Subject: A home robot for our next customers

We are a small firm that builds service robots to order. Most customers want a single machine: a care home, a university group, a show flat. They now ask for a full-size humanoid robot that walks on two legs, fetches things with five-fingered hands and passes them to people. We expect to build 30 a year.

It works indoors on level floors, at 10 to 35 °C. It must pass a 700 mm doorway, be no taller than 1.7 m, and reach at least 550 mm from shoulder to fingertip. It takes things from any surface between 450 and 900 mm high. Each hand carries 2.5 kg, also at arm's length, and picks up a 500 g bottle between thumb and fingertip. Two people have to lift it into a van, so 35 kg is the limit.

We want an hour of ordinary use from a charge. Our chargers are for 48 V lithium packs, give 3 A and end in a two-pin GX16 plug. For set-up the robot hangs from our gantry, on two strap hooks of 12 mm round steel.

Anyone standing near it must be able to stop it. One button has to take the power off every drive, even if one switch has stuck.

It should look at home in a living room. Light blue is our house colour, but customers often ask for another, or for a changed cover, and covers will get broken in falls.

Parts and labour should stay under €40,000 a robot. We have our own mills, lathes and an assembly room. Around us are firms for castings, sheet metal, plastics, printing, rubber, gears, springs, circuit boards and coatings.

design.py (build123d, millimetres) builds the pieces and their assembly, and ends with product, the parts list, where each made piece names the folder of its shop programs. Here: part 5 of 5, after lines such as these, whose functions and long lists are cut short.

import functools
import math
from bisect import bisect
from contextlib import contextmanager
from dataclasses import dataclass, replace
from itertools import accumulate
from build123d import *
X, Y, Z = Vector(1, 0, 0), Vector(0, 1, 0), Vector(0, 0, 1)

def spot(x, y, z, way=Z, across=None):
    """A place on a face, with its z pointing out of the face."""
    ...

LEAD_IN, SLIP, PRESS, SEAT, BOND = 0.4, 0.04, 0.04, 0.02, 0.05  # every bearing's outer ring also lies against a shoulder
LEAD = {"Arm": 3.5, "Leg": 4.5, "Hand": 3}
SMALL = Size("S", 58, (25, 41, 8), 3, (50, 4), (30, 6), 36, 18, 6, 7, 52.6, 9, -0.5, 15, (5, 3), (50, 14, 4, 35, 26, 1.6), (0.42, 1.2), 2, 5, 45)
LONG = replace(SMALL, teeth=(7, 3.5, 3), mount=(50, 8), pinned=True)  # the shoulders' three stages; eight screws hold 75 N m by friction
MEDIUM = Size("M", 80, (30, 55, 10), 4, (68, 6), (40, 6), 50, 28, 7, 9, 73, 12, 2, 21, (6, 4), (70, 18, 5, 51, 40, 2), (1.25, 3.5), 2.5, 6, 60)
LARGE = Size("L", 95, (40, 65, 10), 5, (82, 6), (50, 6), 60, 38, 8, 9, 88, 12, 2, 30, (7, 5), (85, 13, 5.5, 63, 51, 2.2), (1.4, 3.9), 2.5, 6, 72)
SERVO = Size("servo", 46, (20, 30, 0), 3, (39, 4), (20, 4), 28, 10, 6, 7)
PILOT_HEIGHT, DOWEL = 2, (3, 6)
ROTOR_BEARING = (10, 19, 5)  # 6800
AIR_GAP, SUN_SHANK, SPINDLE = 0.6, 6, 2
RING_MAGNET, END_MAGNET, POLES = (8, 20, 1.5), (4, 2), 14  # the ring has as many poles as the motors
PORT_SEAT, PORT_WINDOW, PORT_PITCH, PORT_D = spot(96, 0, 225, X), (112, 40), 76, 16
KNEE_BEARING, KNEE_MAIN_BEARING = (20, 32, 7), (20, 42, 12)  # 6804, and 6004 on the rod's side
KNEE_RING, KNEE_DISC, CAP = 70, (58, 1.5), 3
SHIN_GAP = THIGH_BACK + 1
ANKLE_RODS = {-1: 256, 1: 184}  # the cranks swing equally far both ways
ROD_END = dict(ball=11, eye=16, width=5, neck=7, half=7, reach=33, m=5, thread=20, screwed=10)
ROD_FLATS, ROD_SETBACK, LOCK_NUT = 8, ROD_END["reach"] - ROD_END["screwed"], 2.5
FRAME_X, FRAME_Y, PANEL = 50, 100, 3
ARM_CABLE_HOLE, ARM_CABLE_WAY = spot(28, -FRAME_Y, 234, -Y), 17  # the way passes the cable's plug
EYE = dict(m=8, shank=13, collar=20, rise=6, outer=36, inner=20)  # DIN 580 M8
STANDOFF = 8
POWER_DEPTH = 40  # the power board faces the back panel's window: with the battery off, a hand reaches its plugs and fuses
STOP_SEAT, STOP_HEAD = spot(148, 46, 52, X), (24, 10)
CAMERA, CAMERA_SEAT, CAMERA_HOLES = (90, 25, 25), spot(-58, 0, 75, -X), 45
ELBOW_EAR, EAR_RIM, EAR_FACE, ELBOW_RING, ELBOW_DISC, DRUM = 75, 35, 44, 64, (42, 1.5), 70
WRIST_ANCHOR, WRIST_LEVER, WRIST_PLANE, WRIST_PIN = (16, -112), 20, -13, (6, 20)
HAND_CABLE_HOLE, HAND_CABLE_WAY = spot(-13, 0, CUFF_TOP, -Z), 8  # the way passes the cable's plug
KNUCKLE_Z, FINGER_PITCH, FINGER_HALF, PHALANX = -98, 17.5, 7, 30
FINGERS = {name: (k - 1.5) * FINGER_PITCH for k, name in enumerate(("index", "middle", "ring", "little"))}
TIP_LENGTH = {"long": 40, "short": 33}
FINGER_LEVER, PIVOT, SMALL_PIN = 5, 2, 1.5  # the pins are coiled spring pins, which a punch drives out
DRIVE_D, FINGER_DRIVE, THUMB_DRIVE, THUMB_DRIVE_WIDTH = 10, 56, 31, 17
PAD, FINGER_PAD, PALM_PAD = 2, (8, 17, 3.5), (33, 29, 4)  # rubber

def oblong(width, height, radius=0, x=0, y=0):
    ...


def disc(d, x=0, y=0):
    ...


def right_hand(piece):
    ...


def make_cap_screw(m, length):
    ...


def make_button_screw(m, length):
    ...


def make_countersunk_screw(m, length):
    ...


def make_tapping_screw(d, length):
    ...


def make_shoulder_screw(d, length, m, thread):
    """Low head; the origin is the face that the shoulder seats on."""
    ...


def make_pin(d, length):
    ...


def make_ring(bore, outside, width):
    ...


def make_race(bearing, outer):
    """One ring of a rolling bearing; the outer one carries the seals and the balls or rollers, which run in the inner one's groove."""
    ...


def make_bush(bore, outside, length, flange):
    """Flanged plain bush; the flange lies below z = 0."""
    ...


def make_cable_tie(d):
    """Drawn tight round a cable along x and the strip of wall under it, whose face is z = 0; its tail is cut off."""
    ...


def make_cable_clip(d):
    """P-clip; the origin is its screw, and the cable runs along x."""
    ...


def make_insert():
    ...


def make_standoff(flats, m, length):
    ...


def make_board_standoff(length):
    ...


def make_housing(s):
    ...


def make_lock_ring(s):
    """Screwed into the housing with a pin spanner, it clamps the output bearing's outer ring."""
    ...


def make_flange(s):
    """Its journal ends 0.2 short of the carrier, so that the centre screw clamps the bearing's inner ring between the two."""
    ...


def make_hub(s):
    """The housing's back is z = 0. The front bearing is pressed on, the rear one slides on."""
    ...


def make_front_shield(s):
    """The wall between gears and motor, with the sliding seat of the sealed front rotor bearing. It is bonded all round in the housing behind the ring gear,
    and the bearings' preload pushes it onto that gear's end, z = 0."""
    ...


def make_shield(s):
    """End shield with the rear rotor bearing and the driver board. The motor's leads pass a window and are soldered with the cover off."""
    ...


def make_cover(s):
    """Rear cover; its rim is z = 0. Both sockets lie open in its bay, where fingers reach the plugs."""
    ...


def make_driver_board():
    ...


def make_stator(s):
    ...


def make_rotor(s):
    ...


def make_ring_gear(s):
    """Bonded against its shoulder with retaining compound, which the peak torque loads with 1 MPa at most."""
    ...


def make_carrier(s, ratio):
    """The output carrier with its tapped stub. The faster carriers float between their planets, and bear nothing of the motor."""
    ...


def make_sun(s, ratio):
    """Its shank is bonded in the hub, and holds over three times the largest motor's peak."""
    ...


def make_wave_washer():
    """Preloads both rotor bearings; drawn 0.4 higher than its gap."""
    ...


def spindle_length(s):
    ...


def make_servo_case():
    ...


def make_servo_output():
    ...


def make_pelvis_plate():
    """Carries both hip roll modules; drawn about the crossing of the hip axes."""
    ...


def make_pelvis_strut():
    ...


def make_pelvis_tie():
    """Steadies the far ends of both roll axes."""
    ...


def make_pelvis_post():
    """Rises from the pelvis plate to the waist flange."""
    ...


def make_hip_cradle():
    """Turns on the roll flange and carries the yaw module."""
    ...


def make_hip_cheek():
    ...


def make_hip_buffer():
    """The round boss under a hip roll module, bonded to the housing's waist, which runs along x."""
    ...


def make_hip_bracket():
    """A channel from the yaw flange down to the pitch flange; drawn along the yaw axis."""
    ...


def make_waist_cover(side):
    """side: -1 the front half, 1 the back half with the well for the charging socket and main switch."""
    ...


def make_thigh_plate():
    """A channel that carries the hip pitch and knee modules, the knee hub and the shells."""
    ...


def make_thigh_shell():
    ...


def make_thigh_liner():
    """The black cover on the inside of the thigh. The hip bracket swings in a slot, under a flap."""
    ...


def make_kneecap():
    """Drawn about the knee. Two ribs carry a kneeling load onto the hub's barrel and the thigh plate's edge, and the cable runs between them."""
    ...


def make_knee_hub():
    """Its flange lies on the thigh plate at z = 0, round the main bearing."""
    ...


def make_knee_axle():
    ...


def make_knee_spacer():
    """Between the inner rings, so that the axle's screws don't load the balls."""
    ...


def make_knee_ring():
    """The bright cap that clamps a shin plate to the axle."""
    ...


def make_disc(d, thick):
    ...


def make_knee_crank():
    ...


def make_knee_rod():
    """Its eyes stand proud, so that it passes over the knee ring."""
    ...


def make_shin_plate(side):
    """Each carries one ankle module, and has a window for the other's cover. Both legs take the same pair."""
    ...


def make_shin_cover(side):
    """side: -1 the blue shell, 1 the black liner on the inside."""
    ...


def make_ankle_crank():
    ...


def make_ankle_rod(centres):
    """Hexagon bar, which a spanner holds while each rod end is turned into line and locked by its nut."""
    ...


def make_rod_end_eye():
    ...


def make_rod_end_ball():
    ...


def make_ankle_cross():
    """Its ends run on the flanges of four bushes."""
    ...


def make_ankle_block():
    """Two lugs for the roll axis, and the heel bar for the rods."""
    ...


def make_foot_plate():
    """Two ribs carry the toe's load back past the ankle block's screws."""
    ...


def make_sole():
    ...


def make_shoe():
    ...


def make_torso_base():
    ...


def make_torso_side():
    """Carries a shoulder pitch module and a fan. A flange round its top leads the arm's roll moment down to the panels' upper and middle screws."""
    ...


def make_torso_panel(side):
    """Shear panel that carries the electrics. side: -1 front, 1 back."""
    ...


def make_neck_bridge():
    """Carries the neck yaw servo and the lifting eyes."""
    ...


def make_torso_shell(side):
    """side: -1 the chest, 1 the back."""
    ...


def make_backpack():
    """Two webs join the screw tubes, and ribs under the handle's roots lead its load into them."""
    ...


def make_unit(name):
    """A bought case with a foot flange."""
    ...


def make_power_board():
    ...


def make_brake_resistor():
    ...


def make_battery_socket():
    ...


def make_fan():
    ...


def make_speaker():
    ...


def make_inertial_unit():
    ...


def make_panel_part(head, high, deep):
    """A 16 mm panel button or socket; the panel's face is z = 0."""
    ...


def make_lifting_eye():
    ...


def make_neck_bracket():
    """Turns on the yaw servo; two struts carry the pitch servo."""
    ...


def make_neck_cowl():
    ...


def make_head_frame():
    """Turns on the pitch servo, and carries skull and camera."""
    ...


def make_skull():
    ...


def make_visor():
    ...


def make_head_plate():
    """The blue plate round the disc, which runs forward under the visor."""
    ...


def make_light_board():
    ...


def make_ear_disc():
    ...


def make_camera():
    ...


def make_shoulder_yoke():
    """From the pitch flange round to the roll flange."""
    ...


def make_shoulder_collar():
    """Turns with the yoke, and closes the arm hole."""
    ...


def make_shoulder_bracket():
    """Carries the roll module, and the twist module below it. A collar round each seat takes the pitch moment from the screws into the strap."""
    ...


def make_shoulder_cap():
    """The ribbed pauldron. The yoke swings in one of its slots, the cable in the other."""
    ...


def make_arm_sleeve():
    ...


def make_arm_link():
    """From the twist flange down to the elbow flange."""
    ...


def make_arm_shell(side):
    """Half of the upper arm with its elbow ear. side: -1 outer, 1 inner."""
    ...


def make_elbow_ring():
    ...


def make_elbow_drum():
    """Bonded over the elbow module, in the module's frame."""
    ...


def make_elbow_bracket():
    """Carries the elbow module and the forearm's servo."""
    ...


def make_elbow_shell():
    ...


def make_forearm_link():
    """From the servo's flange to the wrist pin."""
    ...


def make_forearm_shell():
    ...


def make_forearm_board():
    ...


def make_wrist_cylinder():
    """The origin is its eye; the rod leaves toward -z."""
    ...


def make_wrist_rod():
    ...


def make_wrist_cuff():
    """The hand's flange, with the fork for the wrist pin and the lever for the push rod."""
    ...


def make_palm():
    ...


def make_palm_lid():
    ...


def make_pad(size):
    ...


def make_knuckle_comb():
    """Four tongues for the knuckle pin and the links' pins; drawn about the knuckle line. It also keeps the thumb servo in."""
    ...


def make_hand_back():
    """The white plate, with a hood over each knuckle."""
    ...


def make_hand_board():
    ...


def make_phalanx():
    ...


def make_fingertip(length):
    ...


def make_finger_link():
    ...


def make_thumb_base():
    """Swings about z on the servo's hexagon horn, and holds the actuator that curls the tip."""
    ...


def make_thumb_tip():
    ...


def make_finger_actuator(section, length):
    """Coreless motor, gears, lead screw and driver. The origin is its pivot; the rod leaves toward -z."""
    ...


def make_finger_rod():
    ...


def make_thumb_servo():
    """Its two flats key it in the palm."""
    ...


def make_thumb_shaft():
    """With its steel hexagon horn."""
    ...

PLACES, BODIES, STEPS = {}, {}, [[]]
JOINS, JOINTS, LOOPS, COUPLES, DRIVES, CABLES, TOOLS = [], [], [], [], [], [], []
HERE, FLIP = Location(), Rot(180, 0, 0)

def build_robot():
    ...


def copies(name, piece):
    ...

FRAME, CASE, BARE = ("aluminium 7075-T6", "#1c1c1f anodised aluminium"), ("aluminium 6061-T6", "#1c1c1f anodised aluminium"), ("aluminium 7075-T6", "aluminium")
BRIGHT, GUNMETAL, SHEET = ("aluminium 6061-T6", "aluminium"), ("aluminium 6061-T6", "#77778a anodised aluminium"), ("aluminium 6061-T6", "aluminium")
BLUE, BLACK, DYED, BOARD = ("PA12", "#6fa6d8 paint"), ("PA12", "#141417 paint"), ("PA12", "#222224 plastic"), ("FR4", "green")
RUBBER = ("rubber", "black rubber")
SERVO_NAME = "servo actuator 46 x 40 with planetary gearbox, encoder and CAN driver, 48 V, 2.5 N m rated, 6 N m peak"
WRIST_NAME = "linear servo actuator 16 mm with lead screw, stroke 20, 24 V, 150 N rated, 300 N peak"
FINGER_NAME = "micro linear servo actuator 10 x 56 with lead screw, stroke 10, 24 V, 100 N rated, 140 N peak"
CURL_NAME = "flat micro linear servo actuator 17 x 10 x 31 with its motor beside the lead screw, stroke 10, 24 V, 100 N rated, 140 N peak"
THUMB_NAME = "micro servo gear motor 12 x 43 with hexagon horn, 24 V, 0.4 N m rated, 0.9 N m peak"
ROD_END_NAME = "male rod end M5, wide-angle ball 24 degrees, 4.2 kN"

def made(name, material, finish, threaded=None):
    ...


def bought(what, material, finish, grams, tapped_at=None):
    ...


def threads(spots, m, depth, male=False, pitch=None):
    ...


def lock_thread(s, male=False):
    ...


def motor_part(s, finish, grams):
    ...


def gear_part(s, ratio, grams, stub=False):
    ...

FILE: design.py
def pin(d, length):
    return bought(f"hardened and ground stainless pin {d} x {length:g}", "hardened stainless steel", "steel", round(0.0059 * d * d * length, 2))


def spring_pin(d, length):
    return bought(f"coiled stainless spring pin {d} x {length}", "stainless spring steel", "steel", round(0.0045 * d * d * length, 2))


def shoulder_screw(d, length, m, thread):
    return bought(f"low-head shoulder screw {d} x {length}, M{m}, 12.9", "alloy steel", "blackened steel", round(0.012 * d * d * length, 1), threads([HERE], m, thread, True))


def grasp(side, curl):
    return {**{f"{side} {name}": curl for name in FINGERS}, f"{side} thumb swing": curl * 0.6, f"{side} thumb curl": curl * 0.3}


def stride(side, lift):
    return {f"{side} hip pitch": lift, f"{side} knee": 1.7 * lift, f"{side} ankle pitch": 0.45 * lift, f"{side} hip roll": 0.15 * lift, f"{side} hip yaw": 0.12 * lift, f"{side} ankle roll": 0.1 * lift}


SHOW = [
    {"move": stride("left", 30), "seconds": 0.5},
    {"move": {**stride("left", 0), **stride("right", 30)}, "seconds": 0.5},
    {"move": {**stride("right", 0), "neck pitch": -20, "neck yaw": 15}, "seconds": 0.5},
    {"move": {"left shoulder pitch": 80, "left shoulder roll": -20, "left arm twist": 35, "left elbow": -60, "left forearm twist": 25, "left wrist": -10}, "seconds": 1},
    {"move": grasp("left", 50), "seconds": 0.7},
    {"move": {"waist": -32, "neck pitch": 0, "neck yaw": -25}, "seconds": 1.2},
    {"move": grasp("left", 0), "seconds": 0.6},
    {"move": {"right shoulder pitch": 70, "right shoulder roll": 30, "right elbow": 75, "right forearm twist": 40}, "seconds": 0.8},
    {"move": {"right arm twist": -30, "right wrist": 15}, "seconds": 0.5}]


if __name__ == "__main__":
    build_robot()
    assembly = Compound(children=[
        *copies("Pelvis plate", make_pelvis_plate()),  # Pelvis plate
        *copies("Pelvis post", make_pelvis_post()),  # Pelvis post
        *copies("Pelvis strut", make_pelvis_strut()),  # Pelvis strut
        *copies("Pelvis tie", make_pelvis_tie()),  # Pelvis tie
        *copies("Knuckle comb", make_knuckle_comb()),  # Knuckle comb
        *copies("Hip cradle", make_hip_cradle()),  # Hip cradle
        *copies("Hip cheek", make_hip_cheek()),  # Hip cheek
        *copies("Hip buffer", make_hip_buffer()),  # Hip buffer
        *copies("Hip bracket", make_hip_bracket()),  # Hip bracket
        *copies("Knee hub", make_knee_hub()),  # Knee hub
        *copies("Knee axle", make_knee_axle()),  # Knee axle
        *copies("Knee crank", make_knee_crank()),  # Knee crank
        *copies("Knee rod", make_knee_rod()),  # Knee rod
        *copies("Ankle crank", make_ankle_crank()),  # Ankle crank
        *copies("Ankle cross", make_ankle_cross()),  # Ankle cross
        *copies("Ankle block", make_ankle_block()),  # Ankle block
        *copies("Foot plate", make_foot_plate()),  # Foot plate
        *copies("Torso base", make_torso_base()),  # Torso base
        *copies("Neck bridge", make_neck_bridge()),  # Neck bridge
        *copies("Neck bracket", make_neck_bracket()),  # Neck bracket
        *copies("Head frame", make_head_frame()),  # Head frame
        *copies("Shoulder bracket", make_shoulder_bracket()),  # Shoulder bracket
        *copies("Arm link", make_arm_link()),  # Arm link
        *copies("Elbow bracket", make_elbow_bracket()),  # Elbow bracket
        *copies("Shoulder yoke", make_shoulder_yoke()),  # Shoulder yoke
        *copies("Thigh plate left", make_thigh_plate()),  # Thigh plate left
        *copies("Thigh plate right", right_hand(make_thigh_plate())),  # Thigh plate right
        *copies("Torso side left", make_torso_side()),  # Torso side left
        *copies("Torso side right", right_hand(make_torso_side())),  # Torso side right
        *copies("Forearm link left", make_forearm_link()),  # Forearm link left
        *copies("Forearm link right", right_hand(make_forearm_link())),  # Forearm link right
        *copies("Wrist cuff left", make_wrist_cuff()),  # Wrist cuff left
        *copies("Wrist cuff right", right_hand(make_wrist_cuff())),  # Wrist cuff right
        *copies("Shin plate upper", make_shin_plate(-1)),  # Shin plate upper
        *copies("Shin plate lower", make_shin_plate(1)),  # Shin plate lower
        *copies("Ankle rod upper", make_ankle_rod(ANKLE_RODS[-1])),  # Ankle rod upper
        *copies("Ankle rod lower", make_ankle_rod(ANKLE_RODS[1])),  # Ankle rod lower
        *copies("Front panel", make_torso_panel(-1)),  # Front panel
        *copies("Back panel", make_torso_panel(1)),  # Back panel
        *copies("Knee ring", make_knee_ring()),  # Knee ring
        *copies("Elbow ring", make_elbow_ring()),  # Elbow ring
        *copies("Knee disc", make_disc(*KNEE_DISC)),  # Knee disc
        *copies("Elbow disc", make_disc(*ELBOW_DISC)),  # Elbow disc
        *copies("Ear disc", make_ear_disc()),  # Ear disc
        *copies("Visor", make_visor()),  # Visor
        *copies("Sole", make_sole()),  # Sole
        *copies("Finger pad", make_pad(FINGER_PAD)),  # Finger pad
        *copies("Palm pad", make_pad(PALM_PAD)),  # Palm pad
        *copies("Palm lid", make_palm_lid()),  # Palm lid
        *copies("Finger link", make_finger_link()),  # Finger link
        *copies("Shoulder collar", make_shoulder_collar()),  # Shoulder collar
        *copies("Chest shell", make_torso_shell(-1)),  # Chest shell
        *copies("Back shell", make_torso_shell(1)),  # Back shell
        *copies("Thigh shell left", make_thigh_shell()),  # Thigh shell left
        *copies("Thigh shell right", right_hand(make_thigh_shell())),  # Thigh shell right
        *copies("Head plate left", make_head_plate()),  # Head plate left
        *copies("Head plate right", right_hand(make_head_plate())),  # Head plate right
        *copies("Shoulder cap left", make_shoulder_cap()),  # Shoulder cap left
        *copies("Shoulder cap right", right_hand(make_shoulder_cap())),  # Shoulder cap right
        *copies("Arm sleeve left", make_arm_sleeve()),  # Arm sleeve left
        *copies("Arm sleeve right", right_hand(make_arm_sleeve())),  # Arm sleeve right
        *copies("Elbow shell left", make_elbow_shell()),  # Elbow shell left
        *copies("Elbow shell right", right_hand(make_elbow_shell())),  # Elbow shell right
        *copies("Forearm shell left", make_forearm_shell()),  # Forearm shell left
        *copies("Forearm shell right", right_hand(make_forearm_shell())),  # Forearm shell right
        *copies("Arm shell left", make_arm_shell(-1)),  # Arm shell left
        *copies("Arm shell right", right_hand(make_arm_shell(-1))),  # Arm shell right
        *copies("Arm liner left", make_arm_shell(1)),  # Arm liner left
        *copies("Arm liner right", right_hand(make_arm_shell(1))),  # Arm liner right
        *copies("Shin shell left", make_shin_cover(-1)),  # Shin shell left
        *copies("Shin shell right", right_hand(make_shin_cover(-1))),  # Shin shell right
        *copies("Shin liner left", make_shin_cover(1)),  # Shin liner left
        *copies("Shin liner right", right_hand(make_shin_cover(1))),  # Shin liner right
        *copies("Thigh liner left", make_thigh_liner()),  # Thigh liner left
        *copies("Thigh liner right", right_hand(make_thigh_liner())),  # Thigh liner right
        *copies("Kneecap left", make_kneecap()),  # Kneecap left
        *copies("Kneecap right", right_hand(make_kneecap())),  # Kneecap right
        *copies("Palm left", make_palm()),  # Palm left
        *copies("Palm right", right_hand(make_palm())),  # Palm right
        *copies("Hand back left", make_hand_back()),  # Hand back left
        *copies("Hand back right", right_hand(make_hand_back())),  # Hand back right
        *copies("Waist cover front", make_waist_cover(-1)),  # Waist cover front
        *copies("Waist cover back", make_waist_cover(1)),  # Waist cover back
        *copies("Backpack", make_backpack()),  # Backpack
        *copies("Skull", make_skull()),  # Skull
        *copies("Neck cowl", make_neck_cowl()),  # Neck cowl
        *copies("Shoe", make_shoe()),  # Shoe
        *copies("Elbow drum", make_elbow_drum()),  # Elbow drum
        *copies("Phalanx", make_phalanx()),  # Phalanx
        *copies("Thumb base", make_thumb_base()),  # Thumb base
        *copies("Thumb tip", make_thumb_tip()),  # Thumb tip
        *copies("Fingertip long", make_fingertip(TIP_LENGTH["long"])),  # Fingertip long
        *copies("Fingertip short", make_fingertip(TIP_LENGTH["short"])),  # Fingertip short
        *copies("Driver board", make_driver_board()),  # Driver board
        *copies("Power board", make_power_board()),  # Power board
        *copies("Light board", make_light_board()),  # Light board
        *copies("Hand board", make_hand_board()),  # Hand board
        *copies("Forearm board", make_forearm_board()),  # Forearm board
        *copies("Housing S", make_housing(SMALL)),  # Housing S
        *copies("Housing S long", make_housing(LONG)),  # Housing S long
        *copies("Lock ring S", make_lock_ring(SMALL)),  # Lock ring S
        *copies("Output flange S", make_flange(SMALL)),  # Output flange S
        *copies("Rotor hub S", make_hub(SMALL)),  # Rotor hub S
        *copies("End shield S", make_shield(SMALL)),  # End shield S
        *copies("Front shield S", make_front_shield(SMALL)),  # Front shield S
        *copies("Module cover S", make_cover(SMALL)),  # Module cover S
        *copies("Stator S", make_stator(SMALL)),  # Stator S
        *copies("Rotor S", make_rotor(SMALL)),  # Rotor S
        *copies("Ring gear S16", make_ring_gear(SMALL)),  # Ring gear S16
        *copies("Planet carrier S16", make_carrier(SMALL, 16)),  # Planet carrier S16
        *copies("Sun gear S16", make_sun(SMALL, 16)),  # Sun gear S16
        *copies("Ring gear S25", make_ring_gear(SMALL)),  # Ring gear S25
        *copies("Planet carrier S25", make_carrier(SMALL, 25)),  # Planet carrier S25
        *copies("Sun gear S25", make_sun(SMALL, 25)),  # Sun gear S25
        *copies("Ring gear S49", make_ring_gear(LONG)),  # Ring gear S49
        *copies("Planet carrier S49", make_carrier(LONG, 49)),  # Planet carrier S49
        *copies("Sun gear S49", make_sun(LONG, 49)),  # Sun gear S49
        *copies("Output bearing S inner", make_race(SMALL.bearing, False)),  # Output bearing S inner
        *copies("Output bearing S outer", make_race(SMALL.bearing, True)),  # Output bearing S outer
        *copies("Encoder spindle S", make_pin(SPINDLE - BOND, spindle_length(SMALL))),  # Encoder spindle S

        *copies("Encoder spindle S long", make_pin(SPINDLE - BOND, spindle_length(LONG))),  # Encoder spindle S long
        *copies("Housing M", make_housing(MEDIUM)),  # Housing M
        *copies("Lock ring M", make_lock_ring(MEDIUM)),  # Lock ring M
        *copies("Output flange M", make_flange(MEDIUM)),  # Output flange M
        *copies("Rotor hub M", make_hub(MEDIUM)),  # Rotor hub M
        *copies("End shield M", make_shield(MEDIUM)),  # End shield M
        *copies("Front shield M", make_front_shield(MEDIUM)),  # Front shield M
        *copies("Module cover M", make_cover(MEDIUM)),  # Module cover M
        *copies("Stator M", make_stator(MEDIUM)),  # Stator M
        *copies("Rotor M", make_rotor(MEDIUM)),  # Rotor M
        *copies("Ring gear M16", make_ring_gear(MEDIUM)),  # Ring gear M16
        *copies("Planet carrier M16", make_carrier(MEDIUM, 16)),  # Planet carrier M16
        *copies("Sun gear M16", make_sun(MEDIUM, 16)),  # Sun gear M16
        *copies("Output bearing M inner", make_race(MEDIUM.bearing, False)),  # Output bearing M inner
        *copies("Output bearing M outer", make_race(MEDIUM.bearing, True)),  # Output bearing M outer
        *copies("Encoder spindle M", make_pin(SPINDLE - BOND, spindle_length(MEDIUM))),  # Encoder spindle M
        *copies("Housing L", make_housing(LARGE)),  # Housing L
        *copies("Lock ring L", make_lock_ring(LARGE)),  # Lock ring L
        *copies("Output flange L", make_flange(LARGE)),  # Output flange L
        *copies("Rotor hub L", make_hub(LARGE)),  # Rotor hub L
        *copies("End shield L", make_shield(LARGE)),  # End shield L
        *copies("Front shield L", make_front_shield(LARGE)),  # Front shield L
        *copies("Module cover L", make_cover(LARGE)),  # Module cover L
        *copies("Stator L", make_stator(LARGE)),  # Stator L
        *copies("Rotor L", make_rotor(LARGE)),  # Rotor L
        *copies("Ring gear L16", make_ring_gear(LARGE)),  # Ring gear L16
        *copies("Planet carrier L16", make_carrier(LARGE, 16)),  # Planet carrier L16
        *copies("Sun gear L16", make_sun(LARGE, 16)),  # Sun gear L16
        *copies("Ring gear L20", make_ring_gear(LARGE)),  # Ring gear L20
        *copies("Planet carrier L20", make_carrier(LARGE, 20)),  # Planet carrier L20
        *copies("Sun gear L20", make_sun(LARGE, 20)),  # Sun gear L20
        *copies("Output bearing L inner", make_race(LARGE.bearing, False)),  # Output bearing L inner
        *copies("Output bearing L outer", make_race(LARGE.bearing, True)),  # Output bearing L outer
        *copies("Encoder spindle L", make_pin(SPINDLE - BOND, spindle_length(LARGE))),  # Encoder spindle L
        *copies("Rotor bearing inner", make_race(ROTOR_BEARING, False)),  # Rotor bearing inner
        *copies("Rotor bearing outer", make_race(ROTOR_BEARING, True)),  # Rotor bearing outer
        *copies("Wave washer", make_wave_washer()),  # Wave washer
        *copies("Knee bearing inner", make_race(KNEE_BEARING, False)),  # Knee bearing inner
        *copies("Knee bearing outer", make_race(KNEE_BEARING, True)),  # Knee bearing outer
        *copies("Knee main bearing inner", make_race(KNEE_MAIN_BEARING, False)),  # Knee main bearing inner
        *copies("Knee main bearing outer", make_race(KNEE_MAIN_BEARING, True)),  # Knee main bearing outer
        *copies("Rotor encoder magnet", make_ring(*RING_MAGNET)),  # Rotor encoder magnet
        *copies("Output encoder magnet", make_disc(*END_MAGNET)),  # Output encoder magnet
        *copies("Flange dowel", make_pin(*DOWEL)),  # Flange dowel
        *copies("Thumb pin", make_pin(3, 10)),  # Thumb pin
        *copies("Wrist pin", make_pin(*WRIST_PIN)),  # Wrist pin
        *copies("Thumb joint pin", make_pin(PIVOT + PRESS, 22)),  # Thumb joint pin
        *copies("Middle joint pin", make_pin(PIVOT + PRESS, 12)),  # Middle joint pin
        *copies("Drive pin", make_pin(PIVOT + PRESS, 2 * FINGER_HALF)),  # Drive pin
        *copies("Link pin", make_pin(SMALL_PIN + PRESS, 5)),  # Link pin
        *copies("Knuckle pin", make_pin(PIVOT + PRESS, 66)),  # Knuckle pin
        *copies("Servo case", make_servo_case()),  # Servo case
        *copies("Servo output", make_servo_output()),  # Servo output
        *copies("Wrist cylinder", make_wrist_cylinder()),  # Wrist cylinder
        *copies("Wrist rod", make_wrist_rod()),  # Wrist rod
        *copies("Finger actuator", make_finger_actuator(disc(DRIVE_D), FINGER_DRIVE)),  # Finger actuator
        *copies("Finger actuator rod", make_finger_rod()),  # Finger actuator rod
        *copies("Thumb actuator", make_finger_actuator(oblong(THUMB_DRIVE_WIDTH, DRIVE_D, 4.9), THUMB_DRIVE)),  # Thumb actuator
        *copies("Thumb actuator rod", make_finger_rod()),  # Thumb actuator rod
        *copies("Thumb servo", make_thumb_servo()),  # Thumb servo
        *copies("Thumb servo shaft", make_thumb_shaft()),  # Thumb servo shaft
        *copies("Rod end eye", make_rod_end_eye()),  # Rod end eye
        *copies("Rod end ball", make_rod_end_ball()),  # Rod end ball
        *copies("Lock nut M5", make_standoff(ROD_FLATS, ROD_END["m"], LOCK_NUT)),  # Lock nut M5
        *copies("Knee bush", make_bush(10, 12, 9, 18)),  # Knee bush
        *copies("Pivot bush", make_bush(8, 10, 7, 15)),  # Pivot bush
        *copies("Wrist bush", make_bush(6, 8, 8, 12)),  # Wrist bush
        *copies("Knee pivot screw", make_shoulder_screw(10, 10, 8, 8)),  # Knee pivot screw
        *copies("Pivot screw", make_shoulder_screw(8, 8, 6, 8)),  # Pivot screw
        *copies("Wrist pivot screw", make_shoulder_screw(5, 6, 4, 5)),  # Wrist pivot screw
        *copies("Arm cable grommet", make_bush(LEAD["Arm"], ARM_CABLE_WAY + 2.8, 7, ARM_CABLE_WAY + 5)),  # Arm cable grommet
        *copies("Hand cable grommet", make_bush(LEAD["Hand"], HAND_CABLE_WAY + 1.8, 4, HAND_CABLE_WAY + 4)),  # Hand cable grommet
        *copies("Knee spacer", make_knee_spacer()),  # Knee spacer
        *copies("Panel nut", make_standoff(19, PORT_D, 3)),  # Panel nut
        *copies("Knee shim", make_ring(20, 23.5, 1)),  # Knee shim
        *copies("Shin spacer", make_standoff(10, 4, 2 * SHIN_GAP)),  # Shin spacer
        *copies("Board standoff", make_board_standoff(STANDOFF)),  # Board standoff
        *copies("Power board standoff", make_board_standoff(POWER_DEPTH)),  # Power board standoff
        *copies("Insert M3", make_insert()),  # Insert M3
        *copies("Lifting eye", make_lifting_eye()),  # Lifting eye
        *copies("Fan", make_fan()),  # Fan
        *copies("Computer", make_unit("Computer")),  # Computer
        *copies("Motion controller", make_unit("Motion controller")),  # Motion controller
        *copies("Converter", make_unit("Converter")),  # Converter
        *copies("Battery", make_unit("Battery")),  # Battery
        *copies("Speaker", make_speaker()),  # Speaker
        *copies("Inertial unit", make_inertial_unit()),  # Inertial unit
        *copies("Depth camera", make_camera()),  # Depth camera
        *copies("Stop button", make_panel_part(*STOP_HEAD, 24)),  # Stop button
        *copies("Main switch", make_panel_part(20, 4, 24)),  # Main switch
        *copies("Charging socket", make_panel_part(20, 7, 14)),  # Charging socket
        *copies("Stop socket", make_panel_part(20, 7, 14)),  # Stop socket
        *copies("Battery socket", make_battery_socket()),  # Battery socket
        *copies("Arm cable tie", make_cable_tie(LEAD["Arm"])),  # Arm cable tie
        *copies("Leg cable tie", make_cable_tie(LEAD["Leg"])),  # Leg cable tie
        *copies("Arm cable clip", make_cable_clip(LEAD["Arm"])),  # Arm cable clip
        *copies("Leg cable clip", make_cable_clip(LEAD["Leg"])),  # Leg cable clip
        *copies("Brake resistor", make_brake_resistor()),  # Brake resistor
        *copies("Button screw M3x8", make_button_screw(3, 8)),  # Button screw M3x8
        *copies("Button screw M5x20", make_button_screw(5, 20)),  # Button screw M5x20
        *copies("Cap screw M2.5x10", make_cap_screw(2.5, 10)),  # Cap screw M2.5x10
        *copies("Cap screw M2x10", make_cap_screw(2, 10)),  # Cap screw M2x10
        *copies("Cap screw M2x6", make_cap_screw(2, 6)),  # Cap screw M2x6
        *copies("Cap screw M3x10", make_cap_screw(3, 10)),  # Cap screw M3x10
        *copies("Cap screw M3x12", make_cap_screw(3, 12)),  # Cap screw M3x12
        *copies("Cap screw M3x14", make_cap_screw(3, 14)),  # Cap screw M3x14
        *copies("Cap screw M3x20", make_cap_screw(3, 20)),  # Cap screw M3x20
        *copies("Cap screw M3x6", make_cap_screw(3, 6)),  # Cap screw M3x6
        *copies("Cap screw M3x8", make_cap_screw(3, 8)),  # Cap screw M3x8
        *copies("Cap screw M4x10", make_cap_screw(4, 10)),  # Cap screw M4x10
        *copies("Cap screw M4x12", make_cap_screw(4, 12)),  # Cap screw M4x12
        *copies("Cap screw M4x14", make_cap_screw(4, 14)),  # Cap screw M4x14
        *copies("Cap screw M4x16", make_cap_screw(4, 16)),  # Cap screw M4x16
        *copies("Cap screw M5x10", make_cap_screw(5, 10)),  # Cap screw M5x10
        *copies("Cap screw M5x14", make_cap_screw(5, 14)),  # Cap screw M5x14
        *copies("Countersunk screw M3x8", make_countersunk_screw(3, 8)),  # Countersunk screw M3x8
        *copies("Countersunk screw M4x10", make_countersunk_screw(4, 10)),  # Countersunk screw M4x10
        *copies("Countersunk screw M5x12", make_countersunk_screw(5, 12)),  # Countersunk screw M5x12
        *copies("Countersunk screw M6x12", make_countersunk_screw(6, 12)),  # Countersunk screw M6x12
        *copies("Tapping screw 2.2x6.5", make_tapping_screw(2.2, 6.5)),  # Tapping screw 2.2x6.5
        *copies("Tapping screw 2.9x9.5", make_tapping_screw(2.9, 9.5)),  # Tapping screw 2.9x9.5
    ])
    pieces = {
        "Pelvis plate": FRAME,
        "Pelvis post": FRAME,
        "Pelvis strut": FRAME,
        "Pelvis tie": FRAME,
        "Knuckle comb": FRAME,
        "Hip cradle": FRAME,
        "Hip cheek": FRAME,
        "Hip buffer": DYED,
        "Hip bracket": FRAME,
        "Knee hub": FRAME,
        "Knee axle": FRAME,
        "Knee crank": FRAME,
        "Knee rod": FRAME,
        "Ankle crank": FRAME,
        "Ankle cross": FRAME,
        "Ankle block": FRAME,
        "Foot plate": FRAME,
        "Torso base": FRAME,
        "Neck bridge": FRAME,
        "Neck bracket": FRAME,
        "Head frame": FRAME,
        "Shoulder bracket": FRAME,
        "Arm link": FRAME,
        "Elbow bracket": FRAME,
        "Shoulder yoke": FRAME,
        "Thigh plate left": FRAME,
        "Thigh plate right": FRAME,
        "Torso side left": FRAME,
        "Torso side right": FRAME,
        "Forearm link left": FRAME,
        "Forearm link right": FRAME,
        "Wrist cuff left": FRAME,
        "Wrist cuff right": FRAME,
        "Shin plate upper": FRAME,
        "Shin plate lower": FRAME,
        "Ankle rod upper": FRAME,
        "Ankle rod lower": FRAME,
        "Front panel": SHEET,
        "Back panel": SHEET,
        "Knee ring": BRIGHT,
        "Elbow ring": GUNMETAL,
        "Knee disc": ("acrylic", "black plastic"),
        "Elbow disc": ("acrylic", "#6e6e76 plastic"),
        "Ear disc": ("acrylic", "#a9b4c8 translucent plastic"),
        "Visor": ("resin", "#1a171b translucent paint"),
        "Sole": RUBBER,
        "Finger pad": RUBBER,
        "Palm pad": RUBBER,
        "Palm lid": DYED,
        "Finger link": ("stainless steel 304", "stainless steel"),
        "Shoulder collar": BLUE,
        "Chest shell": BLUE,
        "Back shell": BLUE,
        "Thigh shell left": BLUE,
        "Thigh shell right": BLUE,
        "Head plate left": BLUE,
        "Head plate right": BLUE,
        "Shoulder cap left": BLUE,
        "Shoulder cap right": BLUE,
        "Arm sleeve left": BLUE,
        "Arm sleeve right": BLUE,
        "Elbow shell left": BLUE,
        "Elbow shell right": BLUE,
        "Forearm shell left": BLUE,
        "Forearm shell right": BLUE,
        "Arm shell left": BLUE,
        "Arm shell right": BLUE,
        "Arm liner left": BLUE,
        "Arm liner right": BLUE,
        "Shin shell left": BLUE,
        "Shin shell right": BLUE,
        "Shin liner left": BLACK,
        "Shin liner right": BLACK,
        "Thigh liner left": BLACK,
        "Thigh liner right": BLACK,
        "Kneecap left": BLACK,
        "Kneecap right": BLACK,
        "Palm left": DYED,
        "Palm right": DYED,
        "Hand back left": ("PA12", "white paint"),
        "Hand back right": ("PA12", "white paint"),
        "Waist cover front": BLACK,
        "Waist cover back": BLACK,
        "Backpack": BLACK,
        "Skull": BLACK,
        "Neck cowl": BLACK,
        "Shoe": BLACK,
        "Elbow drum": BLACK,
        "Phalanx": DYED,
        "Thumb base": DYED,
        "Thumb tip": DYED,
        "Fingertip long": DYED,
        "Fingertip short": DYED,
        "Driver board": BOARD,
        "Power board": BOARD,
        "Light board": BOARD,
        "Hand board": BOARD,
        "Forearm board": BOARD,
        "Housing S": (*CASE, lock_thread(SMALL)),
        "Housing S long": (*CASE, lock_thread(LONG)),
        "Lock ring S": (*BARE, lock_thread(SMALL, True)),
        "Output flange S": FRAME,
        "Rotor hub S": BARE,
        "End shield S": CASE,
        "Front shield S": BRIGHT,
        "Module cover S": DYED,
        "Stator S": motor_part(SMALL, "copper", 113),
        "Rotor S": motor_part(SMALL, "nickel", 49),
        "Ring gear S16": gear_part(SMALL, 16, 29),
        "Planet carrier S16": gear_part(SMALL, 16, 60, stub=True),
        "Sun gear S16": gear_part(SMALL, 16, 5),
        "Ring gear S25": gear_part(SMALL, 25, 29),
        "Planet carrier S25": gear_part(SMALL, 25, 66, stub=True),
        "Sun gear S25": gear_part(SMALL, 25, 4),
        "Ring gear S49": gear_part(LONG, 49, 47),
        "Planet carrier S49": gear_part(LONG, 49, 82, stub=True),
        "Sun gear S49": gear_part(LONG, 49, 5),
        "Output bearing S inner": bought("crossed roller bearing %d x %d x %d, sealed" % SMALL.bearing, "bearing steel", "ground steel", 21),
        "Output bearing S outer": bought("crossed roller bearing %d x %d x %d, sealed" % SMALL.bearing, "bearing steel", "ground steel", 29),
        "Encoder spindle S": pin(SPINDLE, spindle_length(SMALL)),
        "Encoder spindle S long": pin(SPINDLE, spindle_length(LONG)),
        "Housing M": (*CASE, lock_thread(MEDIUM)),
        "Lock ring M": (*BARE, lock_thread(MEDIUM, True)),
        "Output flange M": FRAME,
        "Rotor hub M": BARE,
        "End shield M": CASE,
        "Front shield M": BRIGHT,
        "Module cover M": DYED,
        "Stator M": motor_part(MEDIUM, "copper", 271),
        "Rotor M": motor_part(MEDIUM, "nickel", 112),
        "Ring gear M16": gear_part(MEDIUM, 16, 50),
        "Planet carrier M16": gear_part(MEDIUM, 16, 112, stub=True),
        "Sun gear M16": gear_part(MEDIUM, 16, 11),
        "Output bearing M inner": bought("crossed roller bearing %d x %d x %d, sealed" % MEDIUM.bearing, "bearing steel", "ground steel", 45),
        "Output bearing M outer": bought("crossed roller bearing %d x %d x %d, sealed" % MEDIUM.bearing, "bearing steel", "ground steel", 75),
        "Encoder spindle M": pin(SPINDLE, spindle_length(MEDIUM)),
        "Housing L": (*CASE, lock_thread(LARGE)),
        "Lock ring L": (*BARE, lock_thread(LARGE, True)),
        "Output flange L": FRAME,
        "Rotor hub L": BARE,
        "End shield L": CASE,
        "Front shield L": BRIGHT,
        "Module cover L": DYED,
        "Stator L": motor_part(LARGE, "copper", 333),
        "Rotor L": motor_part(LARGE, "nickel", 120),
        "Ring gear L16": gear_part(LARGE, 16, 74),
        "Planet carrier L16": gear_part(LARGE, 16, 170, stub=True),
        "Sun gear L16": gear_part(LARGE, 16, 19),
        "Ring gear L20": gear_part(LARGE, 20, 74),
        "Planet carrier L20": gear_part(LARGE, 20, 180, stub=True),
        "Sun gear L20": gear_part(LARGE, 20, 12),
        "Output bearing L inner": bought("crossed roller bearing %d x %d x %d, sealed" % LARGE.bearing, "bearing steel", "ground steel", 62),
        "Output bearing L outer": bought("crossed roller bearing %d x %d x %d, sealed" % LARGE.bearing, "bearing steel", "ground steel", 88),
        "Encoder spindle L": pin(SPINDLE, spindle_length(LARGE)),
        "Rotor bearing inner": {"bought": "BEARING 6800", "grams": 1.8},
        "Rotor bearing outer": {"bought": "BEARING 6800", "grams": 3.7},  # 2RS: its seals keep the gears' grease out of the motor
        "Wave washer": {**bought("wave spring washer for a 19 mm bearing, 18.6 x 15 x 0.2, 1.8 high when free", "spring steel", "blackened steel", 0.15), "flexible": True},
        "Knee bearing inner": {"bought": "BEARING 6804", "grams": 6},
        "Knee bearing outer": {"bought": "BEARING 6804", "grams": 12},
        "Knee main bearing inner": {"bought": "BEARING 6004", "grams": 22},
        "Knee main bearing outer": {"bought": "BEARING 6004", "grams": 47},
        "Rotor encoder magnet": bought(f"encoder ring magnet 20 x 8 x 1.5, {POLES} poles on its face", "neodymium", "nickel", 3),  # its field is nil on the axis, at the output's encoder
        "Output encoder magnet": bought("diametric encoder disc, neodymium, 4 by 2", "neodymium", "nickel", 0.19),
        "Flange dowel": {"bought": "ISO2338 3x6"},
        "Thumb pin": {"bought": "ISO2338 3x10"},
        "Wrist pin": {"bought": "ISO2338 6x20"},
        "Thumb joint pin": spring_pin(PIVOT, 22),
        "Middle joint pin": spring_pin(PIVOT, 12),
        "Drive pin": spring_pin(PIVOT, 2 * FINGER_HALF),
        "Link pin": spring_pin(SMALL_PIN, 5),
        "Knuckle pin": spring_pin(PIVOT, 66),
        "Servo case": bought(SERVO_NAME, "aluminium", "black anodised", 125, threads(SERVO.mount_spots, 3, 7)),
        "Servo output": bought(SERVO_NAME, "steel", "steel", 35, threads(SERVO.output_spots, 3, 6)),
        "Wrist cylinder": bought(WRIST_NAME, "aluminium", "black anodised", 58),
        "Wrist rod": bought(WRIST_NAME, "steel", "steel", 14),
        "Finger actuator": bought(FINGER_NAME, "steel", "steel", 23),
        "Finger actuator rod": bought(FINGER_NAME, "steel", "steel", 1.6),
        "Thumb actuator": bought(CURL_NAME, "steel", "steel", 24),
        "Thumb actuator rod": bought(CURL_NAME, "steel", "steel", 1.6),
        "Thumb servo": bought(THUMB_NAME, "steel", "steel", 23),
        "Thumb servo shaft": bought(THUMB_NAME, "steel", "steel", 3.9),
        "Rod end eye": bought(ROD_END_NAME, "steel", "zinc steel", 9, threads([Pos(0, 0, ROD_END["thread"] - ROD_END["reach"])], 5, ROD_END["thread"], True)),
        "Rod end ball": bought(ROD_END_NAME, "bearing steel", "chrome", 4),
        "Lock nut M5": {"bought": "ISO4035 M5"},
        "Knee bush": bought("polymer collar bush, bore 10, outside 12, 9 long", "bearing plastic", "dark grey plastic", 0.7),
        "Pivot bush": bought("polymer collar bush, bore 8, outside 10, 7 long", "bearing plastic", "dark grey plastic", 0.4),
        "Wrist bush": bought("polymer collar bush, bore 6, outside 8, 8 long", "bearing plastic", "dark grey plastic", 0.3),
        "Knee pivot screw": shoulder_screw(10, 10, 8, 8),
        "Pivot screw": shoulder_screw(8, 8, 6, 8),
        "Wrist pivot screw": shoulder_screw(5, 6, 4, 5),
        "Arm cable grommet": bought("split nylon strain-relief grommet for a 20 mm hole, clamps a 3.5 mm cable", "PA6", "black plastic", 2.5),
        "Hand cable grommet": bought("split nylon strain-relief grommet for a 10 mm hole, clamps a 3 mm cable", "PA6", "black plastic", 0.4),
        "Knee spacer": BARE,
        "Panel nut": bought("panel nut, fine thread 16 x 1", "brass", "nickel", 2.8, threads([FLIP], PORT_D, 3)),
        "Knee shim": bought("shim ring 20 x 23.5 x 1", "steel", "steel", 0.9),
        "Shin spacer": bought("hexagon standoff M4 x 52, aluminium", "aluminium", "aluminium", 10, threads([FLIP], 4, 2 * SHIN_GAP)),
        "Board standoff": bought("hexagon standoff M3 x 8, male and female", "brass", "nickel", 1.5, threads([Pos(0, 0, STANDOFF)], 3, 6) + threads([HERE], 3, PANEL, True)),
        "Power board standoff": bought("hexagon standoff M3 x 40, male and female, aluminium", "aluminium", "aluminium", 2.8, threads([Pos(0, 0, POWER_DEPTH)], 3, 6) + threads([HERE], 3, PANEL, True)),
        "Insert M3": {"bought": "INSERT M3x4"},
        "Lifting eye": bought("eye bolt DIN580 M8, 140 kg, stainless", "stainless steel", "chrome", 50, threads([HERE], 8, EYE["shank"], True)),
        "Fan": bought("axial fan 60 x 60 x 15, 24 V 1.5 W", "PBT", "black plastic", 32),
        "Computer": bought("vision computer module with heat sink, 24 V 25 W", "aluminium", "black anodised", 190),
        "Motion controller": bought("real-time controller with five CAN FD ports and radio stop receiver, 24 V 5 W", "aluminium", "aluminium", 70),
        "Converter": bought("DC-DC converter 48 V to 24 V, 7 A", "aluminium", "aluminium", 75),
        "Battery": bought("lithium-ion battery pack 13S2P 48 V 10 Ah, 60 A, with protection board, thermistor, fuse and precharge", "ABS", "dark grey plastic", 2100),
        "Speaker": bought("speaker 40 mm, 4 ohm 3 W", "steel", "black plastic", 22),
        "Inertial unit": bought("inertial measuring unit, six axes, CAN, 24 V 0.3 W", "aluminium", "red anodised", 10),
        "Depth camera": bought("stereo depth camera with microphones, USB 5 V 3 W", "aluminium", "aluminium", 72, threads([spot(k * CAMERA_HOLES / 2, 0, 0, -Z) for k in (-1, 0, 1)], 3, 4)),
        "Stop button": bought("emergency stop button 16 mm, mushroom head, twist release, 2 NC", "PA6", "red plastic", 18, threads([HERE], PORT_D, 24, True)),
        "Main switch": bought("latching push switch 16 mm, 48 V", "stainless steel", "chrome", 14, threads([HERE], PORT_D, 24, True)),
        "Charging socket": bought("charging socket GX16, 2 pins, 5 A", "zinc", "chrome", 12, threads([HERE], PORT_D, 14, True)),
        "Stop socket": bought("panel socket GX16, 4 pins", "zinc", "chrome", 12, threads([HERE], PORT_D, 14, True)),
        "Battery socket": bought("panel connector AMASS XT60E-M, keyed, 2 pins, 30 A, 60 A peak", "PA6", "yellow plastic", 7),
        "Arm cable tie": bought("nylon cable tie 2.5 wide, 80 N, drawn closed round a 3.5 mm cable and its anchor", "PA6", "black plastic", 0.1),
        "Leg cable tie": bought("nylon cable tie 2.5 wide, 80 N, drawn closed round a 4.5 mm cable and its anchor", "PA6", "black plastic", 0.1),
        "Arm cable clip": bought("nylon P-clip for a 3.5 mm cable, 6 wide", "PA6", "black plastic", 0.2),
        "Leg cable clip": bought("nylon P-clip for a 4.5 mm cable, 6 wide", "PA6", "black plastic", 0.2),
        "Brake resistor": bought("wire-wound resistor in an aluminium housing HS25, 10 ohm, 25 W, 500 J a pulse", "aluminium", "gold anodised", 14),
        "Button screw M3x8": {"bought": "ISO7380 M3x8"},
        "Button screw M5x20": {"bought": "ISO7380 M5x20"},
        "Cap screw M2.5x10": {"bought": "ISO4762 M2.5x10"},
        "Cap screw M2x10": {"bought": "ISO4762 M2x10"},
        "Cap screw M2x6": {"bought": "ISO4762 M2x6"},
        "Cap screw M3x10": {"bought": "ISO4762 M3x10"},
        "Cap screw M3x12": {"bought": "ISO4762 M3x12"},
        "Cap screw M3x14": {"bought": "ISO4762 M3x14"},
        "Cap screw M3x20": {"bought": "ISO4762 M3x20"},
        "Cap screw M3x6": {"bought": "ISO4762 M3x6"},
        "Cap screw M3x8": {"bought": "ISO4762 M3x8"},
        "Cap screw M4x10": {"bought": "ISO4762 M4x10"},
        "Cap screw M4x12": {"bought": "ISO4762 M4x12"},
        "Cap screw M4x14": {"bought": "ISO4762 M4x14"},
        "Cap screw M4x16": {"bought": "ISO4762 M4x16"},
        "Cap screw M5x10": {"bought": "ISO4762 M5x10"},
        "Cap screw M5x14": {"bought": "ISO4762 M5x14"},
        "Countersunk screw M3x8": {"bought": "ISO10642 M3x8"},
        "Countersunk screw M4x10": {"bought": "ISO10642 M4x10"},
        "Countersunk screw M5x12": {"bought": "ISO10642 M5x12"},
        "Countersunk screw M6x12": {"bought": "ISO10642 M6x12"},
        "Tapping screw 2.2x6.5": {"bought": "TAPPING 2.2x6.5"},
        "Tapping screw 2.9x9.5": {"bought": "TAPPING 2.9x9.5"},
    }
    product = {
        "name": "Home humanoid robot",
        "yearly": 30,
        "pieces": {name: entry if isinstance(entry, dict) else made(name, *entry) for name, entry in pieces.items()},
        "bodies": BODIES, "joins": JOINS, "joints": JOINTS, "loops": LOOPS, "couples": COUPLES, "drives": DRIVES, "tools": TOOLS,
        # Rails
        #   48 V cells: battery, 60 A peak, by a 6 mm lead to its socket on the back panel, and on to the power board's inlet and 30 A fuse; the charger gives it 3 A through a fuse and a diode, so that the socket's pins are dead.
        #   48 V drives: that rail behind two switches in series, 20 A in all, fused at 15 A a leg and 7.5 A for each arm and the trunk. All 39 drives hang on it.
        #     Main switch, radio stop and one contact of the stop button open the first switch; its other contact and the controller open the second, and the 10 ohm precharge.
        #     Above 56.3 V a chopper puts the brake resistor across it. No joint has a brake coil.
        #   24 V hands: made from the drives' 48 V on each forearm board, 2 A: wrist 1 A and hand 1 A, each with a fuse.
        #   24 V logic: converter, 7 A, back to the power board: computer 1 A (fuse 2.5 A), controller and inertial unit 0.2 A (0.75 A), both fans (0.5 A), both lights (0.5 A).
        #   3.3 V: made on each driver board, for its controller, CAN transceiver and two encoder chips. 5 V: the computer's USB, for the camera.
        # Loads
        #   Each of the 21 modules: motor, thermistor and both encoders on its own driver board (5 A rated, 13 A peak), which has an XT30 (2+2) socket for each of its two cables.
        #   Leg cables (48 V and CAN), left and right: hip roll, hip yaw, hip pitch, knee, upper and lower ankle in a chain.
        #   Arm cables (48 V and CAN): shoulder pitch, roll, twist, elbow, forearm servo and forearm board. From there 24 V and CAN go to the wrist actuator,
        #     and to the hand board, with a multi-core lead to each of the four finger actuators, the thumb actuator and the thumb servo, which have their drivers inside.
        #     The hand board's inlet has five ways and its six outlets four, so the two kinds of plug can't be swapped.
        #   Trunk cable (48 V and CAN): waist, neck yaw servo, neck pitch servo. Camera: USB to the computer. Speaker: the computer's amplifier.
        #   A plug in the last socket of each leg and of the neck carries the bus's 120 ohms.
        #   Inertial unit: CAN to the controller. Fans, lights, brake resistor, stop button, main switch and charging socket: a lead each to the power board.
        "cables": CABLES,
        "order": STEPS[0],
        "balances": True,  # it stands by its drives; a stop lets it sink, so it is switched off crouched or hung by its eyes
        "spec": {"grams": 26080, "volts": 48},
        "show": SHOW,
    }
